**Hand-over after the visit to the university preparation labs**

They boil solvents off samples at low temperature, with a dozen people sharing each hood. They want a bench rotary evaporator with a hand lift, a water-cooled condenser and a heating bath. Plan for 3,000 a year. They have their own pump and chiller.

**It must take their ware**
- Evaporating flasks with NS 29/32 sockets, up to 1 litre (131 mm across).
- 1 litre receivers with S35/20 cups.
- Allow 10 N of contents in each flask.
- Coolant hoses of 7 to 8 mm bore, at up to 1.5 bar.
- An 8 x 6 mm vacuum line, at full vacuum.

**In use**
- Flask speed from 20 to 250 rpm.
- The flask rises at least 130 mm and stays where it is left, in steps of 10 mm or less. No more than 50 N at the hand. The lowest point can be preset, so that nobody drives glass into the bath.
- Flask angle adjustable over at least 50°.
- Cooling surface of at least 1,200 cm².
- Bath for at least 4 litres with 25 mm of freeboard. Water goes from 20 to 60 °C within 15 minutes. They also run oil at 180 °C. If the control fails, the heat must still go off.
- The bath moves aside by at least 150 mm, and lifts out to be emptied.
- Glass comes off without tools.

**Where it stands**
- In a fume hood with 1,200 mm of width, 700 mm of depth and 1,050 mm of height clear, at every setting.
- No more than 20 kg without glass, because two people move it between hoods.
- One 230 V, 10 A socket.
- Acetone and ethanol are daily solvents. They must not attack what the vapour touches, and housings are wiped with ethanol.

## Design

## What has to move, and how heavily

The flask must leave the bath, change its angle and turn under vacuum. I estimate the moving column at 67 N with dry glass. With 10 N in each flask that makes 87 N. The hand may give 50 N, and the whole machine may weigh 20 kg.

I could lower the bath instead of raising the glass, but then some 4 litres of oil at 180 °C would move each time someone frees a flask. The glass moves, and the bath only slides aside.

## One axis for drive, vapour and condenser

The vapour tube runs through a hollow drive, straight into a condenser on the same axis. An upright condenser would need a glass elbow and another joint, and would still lean as the head tilts. The diagonal one costs width: at its flattest it reaches 413 mm left of the column's centre.

The coil is 9 mm glass tube, wound as two helices of 21.5 and 32.5 mm radius with 14.7 turns each. That is about 5,050 mm of tube, so π x 9 x 5,050 = 1,430 cm². The outer helix alone would give 850 cm².

## A lever that lifts 155 mm

The lever swings 60° under the base and turns a disc whose rope runs at 148 mm radius: 148 x 1.047 = 155 mm of lift. The grip is 235 mm out, so the hand feels 0.63 of the column's force. Unbalanced, 87 N would ask for 55 N before friction, which is too much.

A counterweight of 67 N would add 6.8 kg and take the machine past 20 kg. An 80 N gas spring does the work instead. It can't hold 87 N up alone at its nominal force, so one rope draws the column down and a second, over a pulley at the top, draws it up. The lever then drives and locks both ways.

A 4 mm pin in the lever enters one of 21 notches in a steel rack. They are 3° apart, or 7.75 mm of lift. Pressing the grip by 1.1° lowers the pin 3 mm and frees it. The lever steps up in front of the base, so the pressed grip stays 5 mm above the bench.

Two 16 mm rods guide the column. Take all 87 N at the tube's axis, 114.5 mm in front of them: 10 N·m over 326 mm of free rod tilts the top by 0.14°. Rods of 10 mm would give 0.9°. An 8 x 16 mm bar in a channel of the column's cover lands on the base and presets the lowest point.

## Tilting in notches

The head turns on a 44 mm journal in an acetal bush. A C45 sector has seven notches, 10° apart, and a sprung catch with 6° flanks wedges into them without play. A slider on top of the column withdraws it.

## Turning the flask and keeping the vacuum

A flat 0.15 N·m motor drives the hub by a toothed belt, 72 to 16 teeth. That gives 0.675 N·m and up to 1,900 / 4.5 = 422 rpm, which the control limits to 280. Two 30 x 42 x 7 bearings stand 24 mm apart. 10 N of contents and some 3 N of glass at the flask's centre put 13 x 258.5 / 24 = 140 N on the nearer one, which is little against a static rating of over 2 kN.

A nut presses a slotted sleeve into the hub's taper and grips the 22 mm tube. A threaded clip with a swinging latch pulls the flask onto its cone, and unscrewed it pushes a stuck flask off. All four are PPS with 40% glass, which stands solvent and heat. The vacuum seal is a 0.7 mm PTFE lip, pressed on the tube by a rubber ring and the outside air.

## A bath for water and for oil

The pan is 316L, 253 mm inside. It holds 4.5 litres at the upper mark, 34 mm below the rim. At 1,300 W that water rises 40 K in 4.5 x 4,186 x 40 / 1,300 = 580 s, before losses.

Oil carries heat away poorly, so the heater covers the flat floor round a 72 mm hole: 289 cm², or 4.5 W/cm². A plate only 150 mm across with the same 72 mm hole would run at 9.6 W/cm². One sensor regulates and a second can drop a safety relay. A 250 °C cut-out in the heater's live wire needs neither, and is reset by hand.

The bath nests in a slide on two acetal rails. It has its own flat foot, so it stands level once lifted out.

## How 3,000 a year shapes the pieces

- **Base and head housing** are die-cast in A380, with 1 to 1.5° of draft on the outside. The base is 4 mm thick and carries rod seats, pulley cheeks and ribs in one piece.
- **Column cover** is an aluminium extrusion, since the stop's channel and the screw ports run its whole length.
- **Lever, rack, brackets and chassis** are laser-cut steel, bent where needed, with bend radii equal to the thickness.
- **Hub and bearing housing** are turned, for true seats.
- **Grips, caps, the large hand nuts and the bath's foot, rim and slide** are injection-moulded, with even walls and draft.
- **Pan** is drawn in two steps, which asks for a 22 mm floor radius.
- **Glass** is worked on the lathe, blown in moulds or, for the coil, bent from tube, then annealed, with stock left on the joints for grinding.

Bought are the motor, belt, belt pulleys, bearings, rods, ball bushes, gas spring, heater, cut-out, power supply, relays, display and encoders.

## Order of assembly

1. Rails, rods, rack, disc, lever, pulleys, gas spring and guard go on the base.
2. The carriage follows. Its ball bushes are tightened with it run right down.
3. Cover, journal, sector and rod tie go on. The ropes are hooked in and set taut.
4. The motor goes into the head with its belt on, and the finished spindle is fed through the belt. The head is screwed to the pivot plate.
5. Console and panel follow. The chassis is wired on the bench and slides in from behind.
6. The bath is built and set on its slide. Glass comes last.

## Check against the brief

- **Joints, hoses, vacuum line:** met; the ground joints are the sizes asked for, the hose nipples have 9 mm crests, and a ferrule closes on the 8 mm line. Whether latch and receiver clamp hold their flasks with 10 N in each is to be tested.
- **Speed:** 250 rpm is within the drive's reach. Steady running at 20 rpm is to be tested.
- **Lift:** met, 155 mm in 7.75 mm steps, with a preset stop. At the 60° notch the 1 litre flask ends 60 mm above the rim.
- **Hand force:** estimated at 16 to 31 N; to be tested.
- **Angle:** met as adjustment, 20 to 80° from upright. The 1 litre flask dips only from 40 to 70°. At 20 and 30° it would strike the pan's rim, and at 80° it stays nearly 15 mm above the upper mark. For the steep notches the bath would have to stand further left, where the column is in its way. Glass broken on the rim could spill solvent into oil at 180 °C, so safe tilting over the bath is missed. Before release a lock must keep the head out of the 20 and 30° notches until the bath is aside, and hold the bath where it stands while the head is at 40° or steeper. Still to be worked out is how it links the head to the bath at every height of the column, over 155 mm of lift. The model that follows doesn't have it yet, and it will add some mass. This lock alone wouldn't guard the pan's floor: with the column right down, the 1 litre flask would reach 146 - (358 - 230 x cos 40° - 65.5) = 30 mm below the floor at 40°, and 1 mm at 50°. So the head may be tilted steeper only with the column fully raised, and the stop must be set for the new angle before the flask comes down. Question to the labs: is it enough that the 1 litre flask dips over 30° of the range?
- **Cooling surface:** met, 1,430 cm².
- **Coolant pressure:** to be tested. I rate the coil for 2 bar; with vacuum round it, its wall then sees 0.3 x 3.3 / 1.2 = 0.83 MPa.
- **Full vacuum:** the jacket's plain wall sees 0.1 x 44 / 2.5 = 1.8 MPa. The side arms' roots and the dimples see more, which has still to be worked out and then proved on the first glass. Leakage is to be tested.
- **Bath volume:** met with 4 litres, which stand 44 mm below the rim; a half-dipped 1 litre flask raises them by 12 mm and leaves 32 mm. From the upper mark, 4.5 litres, it would leave 34 - 12 = 22 mm, so that mark must come down by 3 mm. Hot oil swells by over a tenth and needs a lower mark of its own, whose height isn't worked out yet.
- **Heating:** 9.7 minutes before losses; to be tested.
- **Oil at 180 °C:** to be tested. The heater must stay below its own cut-out, so the control gets a setting for oil that holds back power while it warms. The test fixes how much.
- **Heat off if control fails:** provided by the cut-out; to be tested.
- **Bath aside and out:** met, 200 mm, and it lifts off its slide. From the 40° notch the head must first be tilted flatter, since the raised 1 litre flask only comes level with the rim there.
- **Glass without tools:** met; nuts, caps, clip and clamp turn by hand.
- **Hood:** met for the machine itself. Width is 953 mm with the bath out and the condenser at its flattest. Height is 909 mm at the steepest angle, fully raised. Depth is 527 mm from grip to bath plug, and about 665 mm with the bath cord in a sideways loop. How the free cord lies as the bath moves is to be tested.
- **Mass:** estimated at 16.6 kg; to be weighed.
- **Socket:** met, 1,400 / 230 = 6.1 A.
- **Solvents:** glass, PTFE, FFKM and polypropylene meet the vapour. A soak test in acetone remains, and so does a wipe test with ethanol on the housings.

One more weak spot is the flask latch. Its snap rests on small moulded tongues whose stiffness I have only estimated, so it must be measured on the first mouldings.

design.py (build123d, millimetres) builds the pieces and their assembly, and ends with product, the parts list, where each made piece names the folder of its shop programs. Its other words: bodies: what moves as one, the first standing still; joins: how the copies of a body hold; joints: a tree, each at 0 in the pose drawn; stops: copies that meet at the end of a range; couples: gears, screws, belts and cables; followers: pushed along until they touch; springs: their two ends; cables: drawn only; order: each copy with the way it comes from, and how far; show: about six seconds of the product at work; bends: pressed aside as the other moves; limbs: a latch, tab or flap that bends as part of its piece; carries: the load of its use; yearly: how many are made in a year; spec: the ratings, loads, sizes and flows of such a product; harnesses: wires and cables with their ends, holds and runs, cut to length; fills: oil, gas, sand, potting or vacuum in a vessel, not drawn. Part 1 of 4:

FILE: design.py
"""Hand-lift rotary evaporator with a diagonal condenser and a heating bath."""
from functools import reduce
from math import acos, atan2, cos, degrees, hypot, radians, sin, sqrt, tan

from build123d import *


UP, DOWN, LEFT, RIGHT, FORE, AFT = (0, 0, 1), (0, 0, -1), (-1, 0, 0), (1, 0, 0), (0, -1, 0), (0, 1, 0)
CUT, CENTRE = Mode.SUBTRACT, [(0, 0)]
PITCH = {3: 0.5, 4: 0.7, 5: 0.8, 6: 1}


def polar(r, angle, about=(0, 0)):
    return about[0] + r * cos(radians(angle)), about[1] + r * sin(radians(angle))


def slope(length, angle):
    return length * tan(radians(angle))


def grid(xs, ys):
    return [(x, y) for x in xs for y in ys]


def front(y):
    """The upright plane at depth y, facing the user."""
    return Plane.XZ.offset(-y)


def facing(point, way):
    return Plane(origin=point, z_dir=way).location


def hole(at, along, d, depth, **finish):
    """A drilled hole; its finish is tap, ream or countersink."""
    return {"at": tuple(at), "along": tuple(along), "d": d, "depth": depth, **finish}


def spot(place, *point):
    return list((place * Pos(*point)).position)


def way(place, *direction):
    return list((place * Pos(*direction)).position - place.position)


def onward(place, run):
    """Where a wire goes on after a straight length, or a (radius, angle, pitch) bend to the right; a negative radius bends left."""
    if not isinstance(run, tuple):
        return place * Pos(run, 0, 0)
    r, angle, pitch = run
    return place * Pos(0, -r, pitch * angle / 360) * Rot(0, 0, -angle * r / abs(r)) * Pos(0, r)


# Base and console
BASE_LEFT, BASE_RIGHT, BASE_CORNER, BASE_NOSE, BASE_BACK = -76, 296, -135, -175, 220
SKIRT, DECK, BASE_WALL, WALL, RIB_Z = 12, 48, 4, 3, 40
CEILING = DECK - BASE_WALL
FEET, FOOT_WASHER = grid((-60, 280), (-85, 190)), 1.5
RAIL_Y, RAIL_FROM, RAIL_TO, RAIL_W, RAIL_H, RAIL_SCREWS = 50, 75, 290, 14, 6, (90, 270)
BATH_TRAVEL, SLIDE_STOP, SLIDE_STOP_D = 200, (282, 0), 8.5  # a screw's head ends the bath's travel
CONSOLE_TOP, CONSOLE_BACK = 110, -60
CONSOLE_SCREWS, STAND_SCREWS = [(-48, -108), (48, -108), (10, -82)], grid((-25, 25), (-98,))
CABLE_HOLES, CABLE_HOLE_D = [(-42, -76), (-42, 165)], 12
RIBS_X, RIBS_Y = (70, 150, 230), (-125, -35, 20, 92, 178)

# Hand lift: a gas spring bears the column; one rope from the lever's disc draws it down, and one over a top pulley draws it up
STROKE, SWING, NOTCHES, PRESS = 155, (-24, 36), 21, 1.1
LIFT_RATE = STROKE / (SWING[1] - SWING[0])
SINK, RISE = -SWING[0] * LIFT_RATE, SWING[1] * LIFT_RATE
DRUM_R, ROPE_D, ROPE_Y, ROPE_Z, PULLEY_R, PULLEY_W = degrees(LIFT_RATE), 2, 136, 31, 22, 9.6
DISC_AT, DISC_TOP, DISC_HUB, THRUST_RINGS = (117, ROPE_Y - DRUM_R), 36, 12, (19, 90)
HOIST_X, HOIST_Y, PULLEY_Z, CHEEK_GAP, CHEEK_T = -63, 144.5, ROPE_Z + PULLEY_R, 11.2, 4.6  # where the hoist rope rises
HOIST_ANGLE = degrees(atan2(HOIST_Y - DISC_AT[1], HOIST_X - DISC_AT[0]) + acos(DRUM_R / hypot(HOIST_X - DISC_AT[0], HOIST_Y - DISC_AT[1])))
DECK_PULLEYS = [Pos(PULLEY_R, ROPE_Y), Pos(HOIST_X, HOIST_Y) * Rot(0, 0, HOIST_ANGLE - 90) * Pos(-PULLEY_R, 0)]
SLEEVE_WAY = 5  # each pulley's slot runs on so far, and lets the rope's stop sleeve down through the deck
LEVER_Z, LEVER_T, LEVER_W, JOGGLE, GRIP_R, GRIP_D, GRIP_Z, GRIP_SEAM, GRIP_TOP = 8, 3, 36, (186, 202), 235, 60, 11, 29, 46
LEVER_TOP, GRIP_FLOOR = LEVER_Z + LEVER_T, GRIP_Z + LEVER_T
HINGE_D, HINGE_Y, HINGE_Z, SPRING_Y, LEVER_TAIL, PAWL_R = 8, 25, 24, 85, 95, 134
GRIP_SCREWS = grid((-14, 14), (-GRIP_R,))
RACK_R, RACK_ANGLE, LEVER_STOP_L = 163, 35.8, 6  # spacers on the rack's screws end the swing
RACK_SCREWS = [polar(RACK_R, side * RACK_ANGLE - 90, DISC_AT) for side in (-1, 1)]
LEVER = Pos(*DISC_AT) * Rot(0, 0, -sum(SWING) / 2)

# Column
COLUMN_X, COLUMN_FRONT, COLUMN_BACK, COLUMN_FOOT, COLUMN_TOP, BEVEL, SKIN = 79, 87, 207, 112, 515, 12, 2.5
CHANNEL_X, BAND_Y, BAND_W, BAND_T, STOP_Z = 90.5, 125, 16, 8, 415
PORTS = grid((-75, 75), (106, 192))  # screw ports
REAR_SCREWS, REAR_FOOT, REAR_OPENING = grid((-72.5, 72.5), (225, 495)), 192, 69  # the chassis comes out through the opening
HOSE_GUIDE_Z, HOSE_GUIDE_SCREWS = 194, (-15, 15)
PLATE_Y, PLATE_T = COLUMN_FRONT + SKIN, 6  # carriage plate
PLATE_BACK = PLATE_Y + PLATE_T
ROD_D, ROD_TOP, ROD_Y, BLOCK_L = 16, 445, PLATE_BACK + 19, 85
RODS, BLOCK_Z, BLOCK_HOLES = grid((-39, 39), (ROD_Y,)), ROD_TOP - RISE - BLOCK_L / 2, grid((-18, 18), (-30, 30))
STRUT_FOOT, STRUT_TOP, STRUT_TUBE, BRACKET_BACK = DECK + 8, 372, 200, 152
SHELF_Z, TOP_PULLEY, AXLE_L = BLOCK_Z - BLOCK_L / 2 - 4, (HOIST_X + PULLEY_R, HOIST_Y, ROD_TOP - PULLEY_R - 6), 10
HOIST_END, TAB_Y = (HOIST_X + 2 * PULLEY_R, HOIST_Y), HOIST_Y + AXLE_L / 2
BRACKET_SCREWS, SHELF_SCREWS, BRACKET_CLIP = grid((-7, 7), (STRUT_TOP - 21,)), grid((-7, 7), (SHELF_Z + 22,)), (5, 404)

# Tilt
PIVOT_Z, SLANT, TILT, TILT_STEP = 420, 30, (-20, 40), 10
JOURNAL_D, JOURNAL_BORE, BUSH_D, SECTOR_R, CATCH_Y, STEEL_T = 44, 20, 50, 44, PLATE_BACK + 0.6, 3
THRUST_T, END_FLOAT = 0.5, 0.5  # the journal's float leaves room for thick plate and for paint
SECTOR_Y = PLATE_BACK + THRUST_T + END_FLOAT
TOOTH_W, TOOTH_ANGLE = 4.4, 6  # the catch's tooth wedges in its notch
JOURNAL_SCREWS, COVER_SCREWS = [polar(16, a) for a in (45, 135, 225, 315)], grid((-35, 35), (-35, 35))
CATCH_TRAVEL, CATCH_GUIDES, CATCH_POSTS, SLIDER_SCREW = 5, [(-12, 67), (59, 67), (59, -12)], grid((-20, 20), (86,)), (34, 107)
PIVOT = Pos(0, 0, PIVOT_Z)
HEAD, CONDENSER = PIVOT * Rot(0, 90 + SLANT, 0), PIVOT * Rot(0, SLANT - 90, 0)

# Drive head; z runs down the vapour tube
HEAD_R, HEAD_HALF, HEAD_FRONT, HEAD_BACK, HEAD_DRAFT, FLANGE_T, DISC_T = 63, 31, -40, 78, 1, 4.5, 6
SEAT_Z, SEAT_D, SPIGOT_D, HUB_HOLE, SEAT_WALL, HEAD_WALL = -29, 71, 48, 46, 5, 3.5
HEAD_SCREWS, SEAT_SCREWS = grid((-12, 12), (-48, 48)), [polar(32.3, a) for a in (30, 150, 270)]
BEARING, BEARINGS_Z, BEARING_FIT, PULLEY_FIT, SEAL_Z = (30, 42, 7), (-32, -8), 30.01, 30.08, -45  # 61806
SPACER_L, HUB_TAIL, TUBE_BUSH = 7.6, -37, (22.16, 25, 15)  # a plastic bush steadies the vapour tube next to the seal; pressed in, it closes to 22 E10
HUB_THREAD, CLIP_THREAD, NUT_THREAD = 44, 42, 76
MOTOR_D, MOTOR_Y, MOTOR_FACE, MOTOR_POSTS, MOTOR_POST_L, BELT_Z, PULLEY_DS = 50, 50.8, 1.9, (-17, 17), 25, 4.5, (45.3, 9.7)
MOTOR_SHIFT, MOTOR_SLOT, MOTOR_SEAT = 1.2, 3.4, 6.4  # the motor slides each way in slots, to tension the belt
LOCK_Z, LOCK_TRAVEL, LOCK_GUIDE_X, LOCK_SCREWS, LOCK_COLLAR = 17, 4, 31, grid((43,), (-6, 6)), 53.8
CLIP_Z, CLIP_END, CLIP_NOSE, GRIP_NUT_R, LATCH_PIVOT, LATCH_Y, LATCH_R = 53, 71, 85, 27, (-12, 67), 27.5, 18.4
SEAT_SIDE = Pos(0, HEAD_BACK, -HEAD_HALF) * Rot(-HEAD_DRAFT, 0, 0) * Pos(0, -HEAD_BACK, 0)  # the drafted wall

# Glass; the condenser's z runs up from the pivot
TUBE_R, CONE_Z, CONE_R, CONE_L = 11, 87, 14.6, 32  # NS 29/32, taper 1 in 10
CONE_TIP_R = CONE_R - CONE_L / 20
FLASK_R, FLASK_CENTRE, FLASK_ANGLE, FLASK_RIM, GLASS = 65.5, 143, 28, 8, 2
JACKET_R, JACKET_WALL, JACKET_SEAM, DOME_Z, VENT_Z = 44, 2.5, 322, 371, 405
GL14, GL18, BALL_R = 14, 18, 17.45  # GL14 and GL18 necks, S35/20 ball
OUTLET_Z, OUTLET_ANGLE, OUTLET_L, BALL_SHOULDER, CUP_R, RECEIVER_CENTRE = 136, 65, 98, 4, 21, 114
FLANGE_R, FLANGE_FACE, FLANGE_Z, FLANGE_ANGLE = 28, 1.5 - SEAL_Z, 5.5 - SEAL_Z, 30
COIL_D, COIL_WALL, COIL_RS, COIL_PITCHES, COIL_TURNS, COIL_Z = 9, 1.2, (21.5, 32.5), (15, 14.4), 14.81, 121
LINK_R = 16  # a straight and a bend lead from the inner coil over to the outer one
LINK_ANGLE = degrees(acos((COIL_RS[0] - LINK_R) / (COIL_RS[1] - LINK_R)))
COIL_ANGLE = COIL_TURNS * 360 - LINK_ANGLE / 2
LEAD_R, LEAD_L, LEAD_END, LEAD_AT = 13.5, 13.6, 38.3, 102  # both leads bend out to the jacket's wall, and are ring-sealed through it from outside
LEAD_X = sqrt((COIL_RS[0] + LEAD_R)**2 + LEAD_L**2 - LEAD_R**2)
LEAD_ANGLE = degrees(atan2(LEAD_X, LEAD_R) - atan2(LEAD_L, COIL_RS[0] + LEAD_R))
COIL_RUNS = [LEAD_END - LEAD_X, (-LEAD_R, LEAD_ANGLE, 0), LEAD_L, (COIL_RS[0], COIL_ANGLE, -COIL_PITCHES[0]), slope(COIL_RS[0] - LINK_R, LINK_ANGLE),
             (LINK_R, LINK_ANGLE, 0), (COIL_RS[1], COIL_ANGLE, COIL_PITCHES[1]), LEAD_L, (-LEAD_R, 22, 0)]
COIL = Rot(0, 0, LEAD_AT) * Pos(LEAD_END, 0, COIL_Z) * Rot(0, 180, 0)
COIL_END = reduce(onward, COIL_RUNS, COIL)
COIL_OUT = (LEAD_AT + 90 - LEAD_ANGLE + 720 * COIL_TURNS) % 360  # where the outer coil's last turn ends
# Three dimples in the jacket bear on the outer coil near its free end
DIMPLES = [Rot(0, 0, -a) * facing((COIL_RS[1] + COIL_D / 2, 0, COIL_END.position.Z + (12 + (COIL_OUT + a) / 360) * COIL_PITCHES[1]), RIGHT) for a in (0, 120, 240)]
NECK_L, CAP_H, CAP_TOP, SEAL_T = 24, 17, 2.5, 2
WATER_PORTS = [COIL * facing((-NECK_L, 0, 0), LEFT), COIL_END * facing((NECK_L, 0, 0), RIGHT)]
SPARE_PORT, VACUUM_PORT = facing((74, 0, 104), RIGHT), Rot(0, 0, -15) * facing((60.5, 0, 336), RIGHT)
BALL = Pos(0, 0, OUTLET_Z) * Rot(0, OUTLET_ANGLE - 180, 0) * Pos(0, 0, OUTLET_L)

# Receiver clamp, about its rivet
JAW_T, JAW_REACH, JAW_H, JAW_ANGLE, JAW_SLOT, JAW_W, JAW_STUD, CLAMP_NUT_L = 2, 43, 11, 5, 15.6, 31, -23, 15
UPPER_JAW = CONDENSER * BALL * Rot(0, 180, 0) * Pos(-JAW_REACH, 0, BALL_SHOULDER - JAW_H)
LOWER_JAW = UPPER_JAW * Rot(0, -JAW_ANGLE, 0)
LOWER_REACH, _, CUP_Z = spot(Rot(0, JAW_ANGLE, 0), JAW_REACH, 0, JAW_H - BALL_SHOULDER)
LOWER_H = sqrt(CUP_R**2 - JAW_SLOT**2) - CUP_Z
CLAMP_NUT_TOP = JAW_H / cos(radians(JAW_ANGLE)) + slope(-JAW_STUD - 3.7, JAW_ANGLE)
CLAMP_NUT_RUN = CLAMP_NUT_TOP - CLAMP_NUT_L + LOWER_H - 1
WIRE_D, WIRE_R, WIRE_LEG, WIRE_PITCH = 1.5, 3, 16, 1.9
LEG_ANGLES = [degrees(atan2(WIRE_LEG, WIRE_R + WIRE_D / 2) - acos(h / hypot(WIRE_LEG, WIRE_R + WIRE_D / 2))) for h in (JAW_H, LOWER_H)]
WIRE_RUNS = [WIRE_LEG, (WIRE_R, 12.5 * 360 - sum(LEG_ANGLES) - JAW_ANGLE, WIRE_PITCH), WIRE_LEG]
WIRE_W = WIRE_RUNS[1][1] / 360 * WIRE_PITCH
CLAMP_SPRING = UPPER_JAW * Rot(90, 0, 0) * Rot(0, 0, -LEG_ANGLES[0]) * Pos(-WIRE_LEG, WIRE_R, -WIRE_W / 2)

# Bath
BATH_X, BATH_R, PAN_R, LIP_R, PAN_T, PAN_FLOOR, PAN_TOP, LIP_FROM, LIP_ANGLE = 195, 142, 126.5, 145.5, 1, 146, 272, 137, 35
SHELL_FOOT, SHELL_TOP, SHELL_R, SHELL_T, SLIDE_Z, SLIDE_TOP = 71, 241, 141.5, 1, 50, 68
FOOT_Z, FOOT_R = 58, 137.5  # the bath's own flat foot nests in its slide
PAN_UNDER, TIE_L, HEATER_T = PAN_FLOOR - PAN_T, 60, 10
HEATER_RS, HEATER_PLATE = (36, 103), 5.5  # the heater covers the pan's flat floor, so that oil can take its heat
TIES, TIE_Z = [polar(92, a) for a in (60, 180, 300)], PAN_UNDER - 1 - TIE_L
SENSOR_AT, EARTH_AT, CUTOUT_AT, HEATER_TABS = (0, -14), (18, 14), (-58, 0), grid((-15, 15), (60,))
CORD_AT, JACKET_BOND, CORD_D = (345, 92), (15, 92), 8  # degrees from the jacket's seam, and height
LEVELS, LEVEL_AT = (200, 238), 112  # marks for the least and the most water
HANDLE_ANGLES, HANDLE_SCREWS, HANDLE_PAD = (-29, 151), grid((-25, 25), (252,)), 134.5
BATH = Pos(BATH_X, 0, 0)

# Panel; x across, y up its face, z toward the user
PANEL_W, PANEL_H, PANEL_D, PANEL_LEAN, FASCIA_T, BOARD_Z, BOARD_T = 149, 205, 28, 8, 1, -13, 1.6
WINDOW, WINDOW_Y, KNOBS, KNOB_D, RING_D, KEYS, KEY_D = (88, 58), 146, grid((-37, 37), (48,)), 37, 45, grid((61,), (16, 80)), 15
BOARD_SCREWS = [(-60, 176), (60, 176), (-45, 80), (45, 84), (0, 48), (48, 14)]
BACK_SCREWS, PANEL_PLUG, PANEL_CLIP, STAND_T, STAND_HEEL = grid((-30, 30), (17, 193)), (-42, 98), (-52, 50), 2, -64
FACE_Z, STAND_BACK = -FASCIA_T - SKIN, -PANEL_D - STAND_T
GLASS_LAP = 1.75  # the fascia is glued to the display's glass all round
PANEL = Pos(1, -146, 117) * Rot(90 - PANEL_LEAN, 0, 0)

# Inside the column a guard closes the front and both sides, and the chassis the back; x across, y up its wall, z inward
CHASSIS_X, CHASSIS_Y, CHASSIS_FRONTS, CHASSIS_TOP, CHASSIS_T, GUARD_Y, GUARD_TOP, GUARD_SIDE = 67.5, 200, (178, 136), 412, 1.5, 93, 204, 305
CHASSIS_SCREWS, GUARD_SCREWS, SIDE_SCREW = grid((-45, 0, 45), (212,)), grid((-45, 45), (81,)), (186, 95)
GUARD_X = CHASSIS_X + CHASSIS_T
INLET_AT, SOCKET_AT, BOND_AT, SUPPLY_AT, RELAY_AT, CONTROL_AT = (-36, 94), (36, 90), (0, 120), (-23, 235), (41.5, 215), (0, 352)
SUPPLY_HOLES, RELAY_HOLES, CONTROL_HOLES = grid((-31, 31), (-37, 37)), grid((0,), (-23.8, 23.8)), grid((-52, 52), (-30, 30))
CONTROL_SIZE, STANDOFF_L, LOOP_CLIP, LOOP_D, PANEL_CABLE_D = (114, 70), 10, (166.5, 294), 5, 4
LOOP_BOND, CARRIAGE_BOND = (-50, 402), (-20, 45)  # studs of the earth wire to the moving column
CHASSIS = front(CHASSIS_Y).location


# ---------------------------------------------------------------- features

def outline(points):
    """A face through points: (x, y, R) rounds that corner, (x, y, xm, ym) arrives by an arc through (xm, ym)."""
    with BuildSketch(mode=Mode.PRIVATE) as sketch:
        with BuildLine():
            for a, b in zip(points, points[1:] + points[:1]):
                ThreePointArc(a[:2], b[2:], b[:2]) if len(b) == 4 else Line(a[:2], b[:2])
        make_face()
        for x, y, radius in (p for p in points if len(p) == 3):
            fillet(sketch.vertices().sort_by_distance((x, y, 0))[0], radius)
    face = sketch.sketch.face()
    return face if face.normal_at().Z > 0 else -face


def rect(x0, x1, y0, y1, *radius):
    return [(x0, y0, *radius), (x1, y0, *radius), (x1, y1, *radius), (x0, y1, *radius)]


def oblong(w, h, *radius, at=(0, 0)):
    return rect(at[0] - w / 2, at[0] + w / 2, at[1] - h / 2, at[1] + h / 2, *radius)


def mirrored(half):
    """The right half of an outline, and its mirror image."""
    return half + [(-x, *rest) for x, *rest in reversed(half)]


def arc(r, start, end, about=(0, 0)):
    return [polar(r, start, about), (*polar(r, end, about), *polar(r, (start + end) / 2, about))]


def prism(shape, z0, z1, taper=0, plane=Plane.XY, mode=Mode.ADD):
    face = plane.offset(z0) * (outline(shape) if isinstance(shape, list) else shape)
    extrude(face if z1 > z0 else -face, abs(z1 - z0), taper=taper, mode=mode)


def turned(profile, place=Location(), mode=Mode.ADD):
    add(place * Solid.revolve(Plane.XZ * outline(profile), 360, Axis.Z), mode=mode)


def posts(points, d, z0, z1, taper=0, plane=Plane.XY, mode=Mode.ADD):
    """Round bosses of diameter d at z0, narrowing by their draft toward z1."""
    h = abs(z1 - z0)
    post = Solid.make_cone(d / 2, d / 2 - slope(h, taper), h) if taper else Solid.make_cylinder(d / 2, h)
    add([facing(plane.from_local_coords((x, y, z0)), plane.z_dir * (z1 - z0)) * post for x, y in points], mode=mode)


def bores(points, d, z0, z1, taper=0, plane=Plane.XY):
    posts(points, d, z0, z1, taper, plane, CUT)


def slots(points, length, w, z0, z1, rotation=0):
    with BuildSketch(Plane.XY.offset(z0), mode=Mode.PRIVATE) as sketch, Locations(points):
        SlotCenterToCenter(length, w, rotation)
    extrude(sketch.sketch, z1 - z0, mode=CUT)


def flutes(count, r, d, depth, z0, z1):
    """Finger grooves round a grip of radius r, opening toward z1."""
    bores([polar(r + d / 2 - depth, 360 * (i + 0.5) / count) for i in range(count)], d, z0, z1, -1)


def hole_room(at, along, d, depth, tap=False, ream=False, countersink=0):
    r = d / 2
    profile = [(0, -0.5), (r, -0.5), (r, depth)]
    if countersink:
        profile[1:2] = [(countersink / 2 + 0.5, -0.5), (r, countersink / 2 - r)]
    if tap:
        r -= PITCH[d] / 2
        profile += [(r, depth), (r, depth + 3 * PITCH[d])]
    profile.append((0, profile[-1][1] + 0.6 * r))
    return facing(at, along) * Solid.revolve(Plane.XZ * Face(Wire.make_polygon(profile)), 360, Axis.Z)


def drilled(holes):
    if holes:
        add([hole_room(**h) for h in holes], mode=CUT)


def strip(path, t, radii):
    """The section of a bent sheet: it lies to the left of its path, with these inside radii."""
    points, near, far = [Vector(*p) for p in path], [], []
    ways = [(b - a).normalized() for a, b in zip(points, points[1:])]
    for p, a, b, r in zip(points, ways[:1] + ways, ways + ways[-1:], [0, *radii, 0]):
        q, left = p + Vector(UP).cross(a + b) * t / (1 + a.dot(b)), a.cross(b).Z > 0
        near.append((p.X, p.Y, r + t * left) if r else (p.X, p.Y))
        far.append((q.X, q.Y, r + t * (not left)) if r else (q.X, q.Y))
    return near + far[::-1]


def wound(d, bore, runs):
    """Wire or tube from the origin along x, through its runs."""
    section = Face(Wire.make_circle(d / 2, Plane.YZ), [Wire.make_circle(bore / 2, Plane.YZ)] if bore else [])
    place, lengths = Location(), []
    for run in runs:
        count = 1
        if not isinstance(run, tuple):
            length = Solid.extrude(section, (run, 0, 0))
        elif run[2]:
            r, angle, pitch = run
            count = -int(-angle // 180)
            run = (r, angle / count, pitch)
            path = Edge.make_helix(abs(pitch), abs(pitch) * run[1] / 360, r, lefthand=pitch > 0)
            length = Solid.sweep(section, Pos(0, -r) * Rot(0, 0, 90) * Rot(180 * (pitch < 0), 0, 0) * path, is_frenet=True)
        else:
            length = Solid.revolve(section, run[1], Axis((0, -run[0], 0), (0, 0, -run[0])))
        for _ in range(count):
            lengths.append(place * length)
            place = onward(place, run)
    return lengths[0].fuse(*lengths[1:], glue=True, tol=0.001)


def make_turned(profile, holes=()):
    with BuildPart() as piece:
        turned(profile)
        drilled(holes)
    return piece.part


def make_ring(bore, d, h):
    return make_turned(rect(bore / 2, d / 2, 0, h))


# ---------------------------------------------------------------- base and hand lift

DECK_SCREWS = CONSOLE_SCREWS + CHASSIS_SCREWS + GUARD_SCREWS + grid(RAIL_SCREWS, (-RAIL_Y, RAIL_Y))
BASE_HOLES = [*[hole((*p, DECK), DOWN, 4, 10, tap=True) for p in DECK_SCREWS],
              *[hole((*p, SKIRT + FOOT_WASHER), UP, 4, 10, tap=True) for p in FEET],
              *[hole((*p, LEVER_TOP + STEEL_T), UP, 4, 10, tap=True) for p in RACK_SCREWS],
              *[hole((*p, DECK + 28), DOWN, ROD_D - 0.03, 34, ream=True) for p in RODS],
              hole((*DISC_AT, DISC_TOP), UP, 6, 14, tap=True), hole((0, ROD_Y, STRUT_FOOT), DOWN, 6, 15, tap=True),
              *[hole(spot(p, 0, CHEEK_GAP / 2 + CHEEK_T, PULLEY_Z), way(p, *FORE), 5.98, 21, ream=True) for p in DECK_PULLEYS],
              hole((*SLIDE_STOP, DECK), DOWN, 5, 10, tap=True)]


def base_casting():
    plan = outline([(BASE_LEFT, BASE_CORNER), (BASE_RIGHT, BASE_CORNER, (BASE_LEFT + BASE_RIGHT) / 2, BASE_NOSE),
                    (BASE_RIGHT, BASE_BACK, 20), (BASE_LEFT, BASE_BACK, 8)])
    plan = plan.fillet_2d(6, plan.vertices().group_by(Axis.Y)[0])
    with BuildPart() as base:
        prism(plan, SKIRT, DECK, 1.5)
        fillet(base.edges().group_by(Axis.Z)[-1], 2)
        prism(Face(plan.outer_wire().offset_2d(-BASE_WALL)), SKIRT, CEILING, 1.6, mode=CUT)
        fillet(base.faces().filter_by(Plane.XY).sort_by(Axis.Z)[-2].edges(), 1.5)
        for y in RIBS_Y:
            prism(rect(BASE_LEFT + 2, BASE_RIGHT - 2, y - 1.8, y + 1.8), CEILING, RIB_Z, 5)
        for x in RIBS_X:
            prism(rect(x - 1.8, x + 1.8, RIBS_Y[0], BASE_BACK - 2), CEILING, RIB_Z, 5)
        posts(DECK_SCREWS, 9, CEILING, RIB_Z, 5)
        posts([SLIDE_STOP], 11, CEILING, RIB_Z, 5)
        posts(FEET, 9.5, CEILING, SKIRT + FOOT_WASHER, 1.2)
        posts(RACK_SCREWS, 9.5, CEILING, LEVER_TOP + STEEL_T, 1.2)
        for r in THRUST_RINGS:  # they keep the disc from rocking
            turned([(r - 1.8, CEILING), (r - 1.2, DISC_TOP), (r + 1.2, DISC_TOP), (r + 1.8, CEILING)], Pos(*DISC_AT))
        posts([DISC_AT], 13, CEILING, DISC_TOP, 3)
        bores([DISC_AT], 4.4, DISC_TOP, CEILING, 3)
        posts(RODS, 24, DECK, DECK + 28, 1)
        bores(RODS, ROD_D - 0.6, DECK + 28, CEILING, 1)
        posts([(0, ROD_Y)], 13, DECK, STRUT_FOOT, 3)
        bores([(0, ROD_Y)], 4.4, STRUT_FOOT, CEILING, 3)
        for plane, rope_side in zip(map(Plane, DECK_PULLEYS), (-1, 1)):
            for side in (-1, 1):  # cheeks of the rope pulley
                prism(oblong(18, CHEEK_T, 1.5, at=(0, side * (CHEEK_GAP + CHEEK_T) / 2)), DECK, PULLEY_Z + 8, 2, plane)
            prism(oblong(2 * PULLEY_R + 8 + SLEEVE_WAY, CHEEK_GAP - 0.2, 2, at=(rope_side * SLEEVE_WAY / 2, 0)), DECK, CEILING, 4, plane, CUT)
        kerb = strip([(-45, GUARD_Y + 5.5), (CHASSIS_X - 5.5, GUARD_Y + 5.5), (CHASSIS_X - 5.5, CHASSIS_Y - 2)][::-1], WALL, [2])
        prism(kerb, DECK, DECK + 8, 3)  # keeps spills out from under the guard
        bores(CABLE_HOLES, CABLE_HOLE_D, DECK, CEILING, 5)
    return base.part


def make_base():
    with BuildPart() as base:
        add(base_casting())
        drilled(BASE_HOLES)
    return base.part


RAIL_HOLES = [hole((x, 0, RAIL_H), DOWN, 4.5, 8, countersink=9.6) for x in RAIL_SCREWS]


def make_bath_rail():
    with BuildPart() as rail:
        prism(rect(RAIL_FROM, RAIL_TO, -RAIL_W / 2, RAIL_W / 2), 0, RAIL_H)
        drilled(RAIL_HOLES)
    return rail.part


CONSOLE_WINDOWS = [rect(-66, -54, 100, 104), rect(54, 72, 100, 104)]


def make_console():
    def level(z, left, right, y_left, y_right, bulge, inset):
        a, b = (left + inset, y_left + inset), (right - inset, y_right + inset)
        return Pos(0, 0, z) * outline([a, (*b, (a[0] + b[0]) / 2, (a[1] + b[1]) / 2 - bulge), (b[0], -116 - inset / 2),
                                       (right - 42 - inset / 2, CONSOLE_BACK - inset - slope(z - DECK, 2)),
                                       (a[0], CONSOLE_BACK - inset - slope(z - DECK, 2))])

    with BuildPart() as console:
        for inset, mode in ((0, Mode.ADD), (WALL, CUT)):
            loft([level(DECK, -74, 100, -133, inset / 2 - 172, 9, inset), level(61 - inset / 2, -73.6, 95, -127, -153, 5, inset),
                  level(CONSOLE_TOP - inset, -72.4, 78 + inset / 3, -125, -138, 2, inset)], ruled=True, mode=mode)
        posts(CONSOLE_SCREWS, 17, CONSOLE_TOP - WALL, DECK, 1)  # screw wells
        bores(CONSOLE_SCREWS, 12, CONSOLE_TOP, DECK + WALL, 1)
        bores(CONSOLE_SCREWS, 4.5, DECK, DECK + WALL)
        posts(STAND_SCREWS, 7.5, CONSOLE_TOP - WALL, CONSOLE_TOP - 14, 1)
        bores(STAND_SCREWS, 2.9, CONSOLE_TOP, CONSOLE_TOP - 12, 0.5)
        bores(CABLE_HOLES[:1], CABLE_HOLE_D, CONSOLE_TOP - WALL, CONSOLE_TOP, 1)
        for opening in CONSOLE_WINDOWS:
            prism(opening, 0, 30, plane=front(-120), mode=CUT)
    return console.part


DISC_RIM, DISC_LIP, LUG_ANGLES, LUG_T = DRUM_R - ROPE_D / 2, 27, (47.5, 223), 4.4
ROPE_ENDS = [Rot(0, 0, a) * facing((DRUM_R + 0.5, -side * LUG_T / 2, ROPE_Z), (0, side, 0)) for a, side in zip(LUG_ANGLES, (1, -1))]
DISC_HOLES = [hole((16, HINGE_Y, HINGE_Z), LEFT, HINGE_D + 0.1, 32)]
DISC_PLAN = arc(DISC_RIM, *LUG_ANGLES) + arc(26, 303, 327)


def disc_moulding():
    rim, web = DISC_RIM, DISC_TOP - WALL
    with BuildPart() as disc:
        prism(DISC_PLAN, web, DISC_TOP, 1)
        section = outline([(rim - 3, web), (rim, web), (rim + 0.1, 29.5), (rim + 3.5, 29.5), (rim + 3.6, DISC_LIP), (rim - 2.8, DISC_LIP)])
        revolve(Rot(0, 0, LUG_ANGLES[0]) * (Plane.XZ * section), Axis.Z, LUG_ANGLES[1] - LUG_ANGLES[0])
        for angle in (140, 190):  # ribs
            prism(rect(32, rim - 2, -1, 1), web, DISC_LIP, 1, Plane.XY.rotated((0, 0, angle)))
        posts(CENTRE, 15, web, DISC_TOP - DISC_HUB + 0.1, 1)
        for x in (-12.7, 12.7):  # hinge lugs, running out as ribs
            prism(rect(x - 2, x + 2, HINGE_Y - 12, HINGE_Y + 12), web, HINGE_Z - 9, 0.6)
            prism(rect(x - 1, x + 1, -18, rim - 2), web, DISC_LIP, 1)
        posts([(0, SPRING_Y)], 8.4, web, web - 14, 1)  # spring guide
        bores([(0, SPRING_Y)], 4, DISC_TOP, web - 12, 1)
        bores(CENTRE, 8.1, DISC_TOP - DISC_HUB, DISC_TOP)
        for angle in LUG_ANGLES:  # each rope drops into a forked lug, and its stop sleeve bears on it
            prism(rect(rim - 5, rim + 7, -LUG_T / 2, LUG_T / 2), DISC_LIP, DISC_TOP, 1, Plane.XY.rotated((0, 0, angle)))
            prism(rect(rim + 0.3, rim + 2.6, -LUG_T, LUG_T), ROPE_Z - 1.2, DISC_TOP, -1, Plane.XY.rotated((0, 0, angle)), CUT)
    return disc.part


def make_lift_disc():
    with BuildPart() as disc:
        add(disc_moulding())
        drilled(DISC_HOLES)
    return disc.part


LEVER_HOLES = [hole((-LEVER_W / 2, HINGE_Y, HINGE_Z), RIGHT, HINGE_D - 0.03, LEVER_W + 2, ream=True),
               hole((0, -PAWL_R, LEVER_TOP), DOWN, 3.97, 5, ream=True), *[hole((*p, GRIP_Z), UP, 4, 5, countersink=7.5) for p in GRIP_SCREWS]]


def lever_blank():
    half, flat = LEVER_W / 2, LEVER_W / 2 - 2 * LEVER_T
    top = DISC_TOP - WALL - slope(LEVER_TAIL - HINGE_Y, PRESS)  # pressed, the tail meets the disc
    with BuildPart() as lever:
        prism(strip([(-half, top), (-half, LEVER_Z), (half, LEVER_Z), (half, top)], LEVER_T, [LEVER_T] * 2), -LEVER_TAIL, 122, plane=Plane.XZ)
        neck = [(-GRIP_R, GRIP_Z), (-JOGGLE[1], GRIP_Z), (-JOGGLE[0], LEVER_Z), (0, LEVER_Z)]  # it steps up once it is clear of the base
        prism(strip(neck, LEVER_T, [LEVER_T] * 2), -flat, flat, plane=Plane.YZ)
        posts([(0, -GRIP_R)], GRIP_D - 1, GRIP_Z, GRIP_FLOOR)
    return lever.part


def make_lever():
    with BuildPart() as lever:
        add(lever_blank())
        drilled(LEVER_HOLES)
    return lever.part


def make_rack():
    half = (SWING[1] - SWING[0]) // 2
    with BuildPart() as rack:
        prism(arc(PAWL_R - 2.5, -90 - RACK_ANGLE, RACK_ANGLE - 90, DISC_AT) + arc(151, RACK_ANGLE - 90, -90 - RACK_ANGLE, DISC_AT), 0, STEEL_T)
        for side in (-1, 1):  # ears, outside the disc's sweep
            prism(rect(PAWL_R + 2, RACK_R + 7, -8, 8, 3), 0, STEEL_T, plane=Plane(Pos(*DISC_AT) * Rot(0, 0, side * RACK_ANGLE - 90)))
        with Locations(DISC_AT), PolarLocations(PAWL_R - 1.4, NOTCHES, -90 - half, 2 * half, endpoint=True):
            Box(8, 4.3, 10, mode=CUT)
        bores(RACK_SCREWS, 4.5, 0, STEEL_T)
    return rack.part


def make_grip_cup():
    r, h = GRIP_D / 2, GRIP_SEAM - GRIP_FLOOR
    with BuildPart() as cup:
        turned([(0, 0), (r - 0.3, 0), (r, h), (r - SKIN, h), (r - SKIN - 0.3, SKIN, 1), (0, SKIN)])
        bores([(x, 0) for x, _ in GRIP_SCREWS], 4, 0, SKIN)
    return cup.part


def make_grip_cap():
    r, h, floor, bosses = GRIP_D / 2, GRIP_TOP - GRIP_SEAM, GRIP_FLOOR + SKIN - GRIP_SEAM, [(x, 0) for x, _ in GRIP_SCREWS]
    with BuildPart() as cap:
        turned([(0, h), (r - 0.3, h, 4), (r, 1.5), (r - 2.6, 1.5), (r - 2.7, -2), (r - 4, -2), (r - 4.2, h - SKIN, 1.5), (0, h - SKIN)])
        posts(bosses, 7.5, h - SKIN, floor, 0.6)
        bores(bosses, 2.9, floor, h - SKIN, 0.5)
    return cap.part


ROPE_PULLEY = [(3.05, -PULLEY_W / 2), (PULLEY_R + 2, -PULLEY_W / 2), (PULLEY_R + 2, -1.5), (PULLEY_R - 1, -1.5),
               (PULLEY_R - 1, 1.5), (PULLEY_R + 2, 1.5), (PULLEY_R + 2, PULLEY_W / 2), (3.05, PULLEY_W / 2)]

# ---------------------------------------------------------------- column

COLUMN_PLAN = mirrored([(COLUMN_X - BEVEL, COLUMN_FRONT, 4), (COLUMN_X, COLUMN_FRONT + BEVEL, 4), (COLUMN_X, COLUMN_BACK, 3)])
CHANNEL_PLAN = rect(COLUMN_X - SKIN, CHANNEL_X, BAND_Y - 11, BAND_Y + 11, 2)
COVER_HOLES = [*[hole((x, COLUMN_FRONT, PIVOT_Z + z), AFT, 4.5, 4) for x, z in COVER_SCREWS],
               *[hole((*p, COLUMN_TOP), DOWN, 3, 9, tap=True) for p in PORTS],
               *[hole((x, COLUMN_BACK, z), FORE, 2.3, 4) for x, z in REAR_SCREWS],
               *[hole((-COLUMN_X, BAND_Y, HOSE_GUIDE_Z + z), RIGHT, 3, 4, tap=True) for z in HOSE_GUIDE_SCREWS]]
SLOT_W = 5.4


def cover_section():
    inner = COLUMN_X - SKIN
    with BuildSketch() as section:
        add([outline(COLUMN_PLAN), outline(CHANNEL_PLAN)])
        add(outline(mirrored([(COLUMN_X - BEVEL - 1, PLATE_Y, 2), (inner, COLUMN_FRONT + BEVEL + 1, 2), (inner, COLUMN_BACK - SKIN, 1),
                              (REAR_OPENING, COLUMN_BACK - SKIN), (REAR_OPENING, COLUMN_BACK + 1)])), mode=CUT)
        add(outline(rect(COLUMN_X, CHANNEL_X - SKIN, BAND_Y - BAND_W / 2 - 0.5, BAND_Y + BAND_W / 2 + 0.5, 0.5)), mode=CUT)
        for x, y in PORTS:
            with Locations((x, y)):
                Circle(3.2)
                Circle(1.25, mode=CUT)
            with Locations((x - 2 * x / abs(x), y)):
                Rectangle(4, 1.3, mode=CUT)
    return section.sketch.face()


def make_column_cover():
    with BuildPart() as cover:
        extrude(Pos(0, 0, COLUMN_FOOT) * cover_section(), COLUMN_TOP - COLUMN_FOOT, dir=UP)
        with BuildSketch(Plane.YZ.offset(CHANNEL_X)), Locations((BAND_Y, STOP_Z - STROKE / 2)):
            SlotOverall(STROKE + 5, SLOT_W, rotation=90)
        extrude(amount=-SKIN, mode=CUT)
        bores([(0, PIVOT_Z)], BUSH_D + 1, 0, -SKIN, plane=front(COLUMN_FRONT))
        drilled(COVER_HOLES)
    return cover.part


def make_rear_cover():
    with BuildPart() as cover:
        prism(rect(2 - COLUMN_X, COLUMN_X - 2, REAR_FOOT, COLUMN_TOP, 2), 0, 1.5)
        bores(REAR_SCREWS, 3.4, 0, 1.5)
        for x in range(-48, 49, 12):  # vents
            prism(oblong(4, 30, 1.5, at=(x, 485)), 0, 1.5, mode=CUT)
    return cover.part


def make_top_cap():
    with BuildPart() as cap:
        prism(COLUMN_PLAN, 0, WALL, 2)
        prism(CHANNEL_PLAN, 0, WALL, 2)
        prism(rect(27, 41 + CATCH_TRAVEL, CATCH_Y - 0.6, CATCH_Y + STEEL_T + 0.8), 0, WALL, mode=CUT)
        drilled([hole((*p, WALL), DOWN, 3.4, 4, countersink=6.8) for p in PORTS])
    return cap.part


def make_hose_guide():
    with BuildPart() as guide:
        prism(oblong(46, 20, 3), 0, WALL, 2)
        prism(oblong(3.5, 16, 1, at=(4, 0)), WALL, 12, 1)
        drilled([hole((x, 0, WALL), DOWN, 3.4, 4, countersink=6.8) for x in HOSE_GUIDE_SCREWS])
    return guide.part


BAND_FROM, BAND_TO = DECK + SINK - STOP_Z, 15
BAND_HOLES = [hole((BAND_T / 2, 0, 0), LEFT, 5, BAND_T + 2, tap=True)]


def make_stop_band():
    with BuildPart() as band:
        prism(oblong(BAND_T, BAND_W), BAND_FROM, BAND_TO)
        drilled(BAND_HOLES)
    return band.part


BLOCK_SCREWS = [(x + dx, BLOCK_Z - PIVOT_Z + dz) for x, _ in RODS for dx, dz in BLOCK_HOLES]
BLOCK_HOLE, BLOCK_SEAT, BLOCK_SINK = 6, 10.5, 3  # the blocks float on their screws until they have been run along the rods
CARRIAGE_HOLES = [*[hole((*p, PLATE_T), DOWN, 4, 8, tap=True) for p in COVER_SCREWS + CATCH_GUIDES],
                  *[hole((x, z - PIVOT_Z, PLATE_T), DOWN, 4, 8, tap=True) for x, z in BRACKET_SCREWS + SHELF_SCREWS],
                  hole((*CATCH_POSTS[0], PLATE_T), DOWN, 2.98, 8, ream=True), hole((*CARRIAGE_BOND, PLATE_T), DOWN, 4, 8)]


def carriage_blank():
    with BuildPart() as plate:
        prism(rect(-65, 65, BLOCK_Z - BLOCK_L / 2 + 2 - PIVOT_Z, 92, 3), 0, PLATE_T)
        bores(CENTRE, BUSH_D + 0.2, 0, PLATE_T)
    return plate.part


def make_carriage_plate():
    with BuildPart() as plate:
        add(carriage_blank())
        bores(BLOCK_SCREWS, BLOCK_HOLE, 0, PLATE_T)
        bores(BLOCK_SCREWS, BLOCK_SEAT, PLATE_T - BLOCK_SINK, PLATE_T)
        drilled(CARRIAGE_HOLES)
    return plate.part


BRACKET_HOLES = [hole((BRACKET_CLIP[0], BRACKET_BACK, BRACKET_CLIP[1]), FORE, 4, 5, tap=True)]


def bracket_blank():
    top = STRUT_TOP + STEEL_T
    with BuildPart() as bracket:
        prism(strip([(BRACKET_BACK - STEEL_T, 412), (BRACKET_BACK - STEEL_T, top), (PLATE_BACK, top), (PLATE_BACK, STRUT_TOP - 30)], STEEL_T, [STEEL_T] * 2),
              -13, 13, plane=Plane.YZ)
        bores(BRACKET_SCREWS, 4.5, 0, -STEEL_T, plane=front(PLATE_BACK))
        bores([(0, ROD_Y)], 7, STRUT_TOP, top)
        bores([(0, ROPE_Y)], 4.5, STRUT_TOP, top)
    return bracket.part


def make_strut_bracket():
    with BuildPart() as bracket:
        add(bracket_blank())
        drilled(BRACKET_HOLES)
    return bracket.part


def make_hoist_bracket():
    with BuildPart() as bracket:
        prism(strip([(PLATE_BACK, SHELF_Z + 31), (PLATE_BACK, SHELF_Z), (HOIST_Y, SHELF_Z)], STEEL_T, [STEEL_T]), -13, 13, plane=Plane.YZ)
        prism(rect(HOIST_END[0] - 8, 20, ROD_Y - 8, HOIST_Y + 6, 3), SHELF_Z, SHELF_Z + STEEL_T)
        bores([(0, ROD_Y)], 16.5, SHELF_Z, SHELF_Z + STEEL_T)  # round the gas spring
        bores([(0, ROPE_Y)], 7, SHELF_Z, SHELF_Z + STEEL_T)  # passes the other rope and its sleeve
        bores([HOIST_END], 4.5, SHELF_Z, SHELF_Z + STEEL_T)
        bores(SHELF_SCREWS, 4.5, 0, -STEEL_T, plane=front(PLATE_BACK))
    return bracket.part


def make_rod_tie():
    """Joins the rods' tops round the back of the carriage, ends the rise, and carries the top pulley on a tab."""
    (x, _, z), top, nose = TOP_PULLEY, ROD_TOP + STEEL_T, ROD_Y - 10
    with BuildPart() as tie:
        prism([(x - 27, nose, 5), (x + 11, nose, 3), (x + 11, 141), (x - 14, 141, 1.4), (x - 14, 189, 3), (30, 189, 5), (30, nose, 3),
               (50, nose, 5), (50, 201, 8), (x - 27, 201, 8)], ROD_TOP, top)
        prism(strip([(ROD_Y, ROD_TOP), (TAB_Y, ROD_TOP), (TAB_Y, z - 8)], STEEL_T, [STEEL_T]), x - 11, x + 11, plane=Plane.YZ)
        bores(RODS, 6.6, ROD_TOP, top)
        bores([(x, z)], 5, 0, -STEEL_T, plane=front(TAB_Y))
    return tie.part


def make_pivot_bush():
    end = COLUMN_FRONT - SECTOR_Y + 0.3  # the thrust washer can't slip off this end
    with BuildPart() as bush:
        posts(CENTRE, 2 * HEAD_R - 4, 0, WALL, 2)
        prism([(-30, 0), (-30, -76), (30, -76, 0, -82), (30, 0)], 0, WALL - 0.5, 2)  # apron under the head
        posts(CENTRE, BUSH_D, 0, end, 0.5)
        bores(CENTRE, JOURNAL_D + 0.2, end, WALL, 0.5)
        bores(COVER_SCREWS, 8, 0, WALL)
    return bush.part


PIVOT_HOLES = [*[hole((*p, DISC_T), DOWN, 5, 8, tap=True) for p in JOURNAL_SCREWS],
               *[hole(spot(Rot(0, 0, -SLANT), z, x, DISC_T), DOWN, 4, 8, tap=True) for x, z in HEAD_SCREWS]]
PIVOT_PLATE = rect(JOURNAL_BORE / 2, HEAD_R, 0, DISC_T)
JOURNAL_L = SECTOR_Y - HEAD_BACK - DISC_T
JOURNAL = rect(JOURNAL_BORE / 2, JOURNAL_D / 2 - 0.08, 0, JOURNAL_L)
JOURNAL_HOLES = [hole((*p, JOURNAL_L), DOWN, 5.3, JOURNAL_L + 2) for p in JOURNAL_SCREWS]


def tooth(depth, root):
    """The wedge that reaches so deep into the sector, from one corner of its root round to the other."""
    flank = [(root, TOOTH_W / 2, 0.8), (SECTOR_R, TOOTH_W / 2), (SECTOR_R - depth, TOOTH_W / 2 - slope(depth, TOOTH_ANGLE), 0.6)]
    return flank + [(x, -y, *r) for x, y, *r in reversed(flank)]


def make_tilt_sector():
    with BuildPart() as sector:
        posts(CENTRE, BUSH_D + 12, 0, STEEL_T)
        prism([(0, 0)] + arc(SECTOR_R, TILT[0] - 10, TILT[1] + 10), 0, STEEL_T)
        for angle, side in zip(TILT, (-1, 1)):  # horns that end the range
            prism(rect(20, SECTOR_R + 4, side * TOOTH_W / 2, side * 9, 1), 0, STEEL_T, plane=Plane.XY.rotated((0, 0, angle)))
        for angle in range(TILT[0], TILT[1] + 1, TILT_STEP):
            prism(tooth(4.5, SECTOR_R + 6), 0, STEEL_T, plane=Plane.XY.rotated((0, 0, angle)), mode=CUT)
        bores(CENTRE, JOURNAL_BORE, 0, STEEL_T)
        bores(JOURNAL_SCREWS, 5.3, 0, STEEL_T)
    return sector.part


CATCH_HOLES = [hole((*CATCH_POSTS[1], STEEL_T), DOWN, 2.98, 5, ream=True)]


def catch_blank():
    root = SECTOR_R + 5.5
    with BuildPart() as catch:
        prism([(root, -20, 2), (65, -20, 2), (65, 76, 2), (40, 76, 2), (40, 112, 2), (28, 112, 2), (28, 92, 1),
               (14, 92, 2), (14, 76, 2), (-25, 76, 2), (-25, 58, 2), (root, 58, 12), *tooth(3.5, root)], 0, STEEL_T)
        slots([(x - CATCH_TRAVEL / 2 + 0.25, z) for x, z in CATCH_GUIDES], CATCH_TRAVEL + 0.3, 5.2, 0, STEEL_T)
        bores([SLIDER_SCREW], 3.2, 0, STEEL_T)
    return catch.part


def make_tilt_catch():
    with BuildPart() as catch:
        add(catch_blank())
        drilled(CATCH_HOLES)
    return catch.part


def make_tilt_slider():
    foot, depth = COLUMN_TOP + WALL + 0.3 - PIVOT_Z, CATCH_Y - COLUMN_FRONT
    side = outline([(4, foot), (63, foot), (63, 106, 2.5), (47, 109, 10), (37, 117, 5), (27.5, 117, 3), (27, 106, 2), (4, 106, 2.5)])
    with BuildPart() as slider:
        prism(side, 0, depth, 1)
        prism(Face(side.outer_wire().offset_2d(-1.7)), 0, depth - 1.7, 1, mode=CUT)
        posts([SLIDER_SCREW], 6.2, depth - 1.7, 0, 1)
        bores([SLIDER_SCREW], 2.4, 0, depth - 1.7, 0.5)
    return slider.part


def on_wall(at, points):
    return [(at[0] + x, at[1] + y) for x, y in points]


CHASSIS_HOLES = [hole((side * CHASSIS_X, *SIDE_SCREW), (-side, 0, 0), 2.7, 3) for side in (-1, 1)]
RELAY_STUDS, SUPPLY_SCREWS = on_wall(RELAY_AT, RELAY_HOLES), on_wall(SUPPLY_AT, SUPPLY_HOLES)

def chassis_blank():
    back, t, wall = CHASSIS_Y + CHASSIS_T, CHASSIS_T, front(CHASSIS_Y)
    with BuildPart() as chassis:
        prism(strip([(CHASSIS_X, CHASSIS_FRONTS[1]), (CHASSIS_X, back), (-CHASSIS_X, back), (-CHASSIS_X, CHASSIS_FRONTS[0])], t, [t, t]), DECK + 5, CHASSIS_TOP)
        prism(strip([(CHASSIS_Y, DECK + 10), (CHASSIS_Y, DECK), (BASE_BACK - 2, DECK)], t, [t]), -56, 56, plane=Plane.YZ)
        bores(CHASSIS_SCREWS, 4.5, DECK, DECK + t)
        prism(oblong(27.5, 47.5, at=INLET_AT), 0, -t, plane=wall, mode=CUT)  # snap-in C14 inlet
        for points, d in (([SOCKET_AT], 20.3), ([BOND_AT, LOOP_BOND, *RELAY_STUDS], 4), (SUPPLY_SCREWS, 3.4), (on_wall(CONTROL_AT, CONTROL_HOLES), 4.2)):
            bores(points, d, 0, -t, plane=wall)
        for x in range(-48, 49, 12):  # vents
            prism(oblong(3, 18, 1, at=(x, 150)), 0, -t, plane=wall, mode=CUT)
    return chassis.part


def make_chassis():
    with BuildPart() as chassis:
        add(chassis_blank())
        drilled(CHASSIS_HOLES)
    return chassis.part


def make_guard():
    x, t = GUARD_X, CHASSIS_T
    with BuildPart() as guard:
        prism(strip([(-x, CHASSIS_Y), (-x, GUARD_Y), (x, GUARD_Y), (x, CHASSIS_Y)], t, [t, t]), DECK + 5, GUARD_SIDE)
        prism(strip([(74, DECK), (GUARD_Y + t, DECK), (GUARD_Y + t, DECK + 10)], t, [t]), -56, 56, plane=Plane.YZ)
        prism(rect(-x, x, GUARD_Y, GUARD_Y + 8), GUARD_TOP, GUARD_SIDE, mode=CUT)  # the carriage comes down here
        prism(rect(108, 150, DECK, PULLEY_Z + PULLEY_R + 4, 2), -x, t - x, plane=Plane.YZ, mode=CUT)  # round the hoist rope's pulley
        bores(GUARD_SCREWS, 4.5, DECK, DECK + t)
        bores([SIDE_SCREW], 4, -x, x, plane=Plane.YZ)
        bores([LOOP_CLIP], 4, -x, t - x, plane=Plane.YZ)
    return guard.part


def make_control_board():
    with BuildPart() as board:
        prism(oblong(*CONTROL_SIZE), 0, BOARD_T)
        bores(CONTROL_HOLES, 3.2, 0, BOARD_T)
    return board.part


# ---------------------------------------------------------------- drive head

MOTOR_LAND = MOTOR_FACE + MOTOR_POST_L
MOTOR_SCREWS, MOTOR_SCREW_Z = grid(MOTOR_POSTS, (MOTOR_Y,)), MOTOR_LAND + WALL
HEAD_HOLES = [*[hole((*p, SEAT_Z), UP, 3, 7, tap=True) for p in SEAT_SCREWS],
              *[hole((x, HEAD_BACK, z), FORE, 4.5, 6) for x, z in HEAD_SCREWS],
              *[hole(spot(SEAT_SIDE, *p, 0), way(SEAT_SIDE, *UP), 3.4, 7) for p in LOCK_SCREWS], hole((HEAD_R - 2, 0, LOCK_Z), LEFT, 7.2, 8)]


def head_casting():
    def section(r, low, high):
        a, b = sqrt(r**2 - low**2), sqrt(r**2 - high**2)
        face = outline([(a, low), (b, high, r, 0), (-b, high), (-a, low, -r, 0)])
        return face.fillet_2d(4, face.vertices())

    back, depth = front(HEAD_BACK), HEAD_BACK - HEAD_FRONT
    with BuildPart() as head:
        prism(section(HEAD_R, -HEAD_HALF, HEAD_HALF), 0, depth, HEAD_DRAFT, back)
        fillet(head.edges().group_by(Axis.Y)[0], 1.2)
        prism(arc(HEAD_R + 0.5, -80, 260), 0, FLANGE_T, HEAD_DRAFT, back)  # flange; its flat takes the gate
        prism(section(HEAD_R - HEAD_WALL, SEAT_WALL - HEAD_HALF, HEAD_HALF - HEAD_WALL), 0, depth - WALL, HEAD_DRAFT, back, CUT)
        fillet(head.faces().filter_by(Plane.XZ).sort_by(Axis.Y)[1].edges(), 1.2)
        for x in MOTOR_POSTS:  # square lands for the motor's spacers
            prism(rect(x - 4, x + 4, MOTOR_Y - 8, MOTOR_Y + 5), MOTOR_LAND, MOTOR_LAND + 1)
        prism(rect(-HEAD_R - 1, 6 - HEAD_R, -0.6, 0.6), depth, depth - 0.5, 10, back, CUT)  # angle mark
    return head.part


def make_head_housing():
    with BuildPart() as head:
        add(head_casting())
        bores(CENTRE, SEAT_D, SEAT_Z, -HEAD_HALF)
        bores(CENTRE, SPIGOT_D, SEAT_Z, 0)
        bores(CENTRE, HUB_HOLE, 0, HEAD_HALF)
        slots(MOTOR_SCREWS, 2 * MOTOR_SHIFT, MOTOR_SLOT, 0, HEAD_HALF, 90)
        slots(MOTOR_SCREWS, 2 * MOTOR_SHIFT, MOTOR_SEAT, MOTOR_SCREW_Z, HEAD_HALF, 90)
        drilled(HEAD_HOLES)
    return head.part


CIRCLIP_Z = BEARINGS_Z[1] - SPACER_L  # the bore's circlip lies between two spacers, where its lugs meet nothing that turns
BEARING_HOUSING = [(19.5, 1), (SPIGOT_D / 2 - 0.5, 1), (SPIGOT_D / 2 - 0.02, 0.5), (SPIGOT_D / 2 - 0.02, SEAT_Z), (35, SEAT_Z), (35, -42),
                   (NUT_THREAD / 2, -42), (NUT_THREAD / 2, -49), (NUT_THREAD / 2 - 1, -50), (FLANGE_R + 0.4, -50), (FLANGE_R + 0.4, SEAL_Z), (21, SEAL_Z),
                   (21, CIRCLIP_Z - 1.85), (22.25, CIRCLIP_Z - 1.85), (22.25, CIRCLIP_Z), (21, CIRCLIP_Z), (21, -1), (19.5, -1)]  # groove for DIN 472 42
BEARING_HOUSING_HOLES = [hole((*p, -50), UP, 3.4, 23, countersink=6.8) for p in SEAT_SCREWS]
BEARING_SPACER = rect(19, BEARING[1] / 2 - 0.1, 0, SPACER_L)
HUB_GROOVE, HUB_RELIEF, THREAD_RELIEF = (14.3, BEARINGS_Z[0] - 1.6, BEARINGS_Z[0]), (14.8, -24, -9), (20.8, 28, 31)  # the first for DIN 471 30
BUSH_SEAT = [(TUBE_BUSH[1] / 2, HUB_TAIL), (TUBE_BUSH[1] / 2, HUB_TAIL + TUBE_BUSH[2] + 0.5), (11.4, HUB_TAIL + TUBE_BUSH[2] + 0.5)]
HUB_TAPER = [(14.5, 44), (12.2, 28), (11.4, 26)]


def grooved(r, floor, z0, z1):
    return [(r, z0), (floor, z0), (floor, z1), (r, z1)]
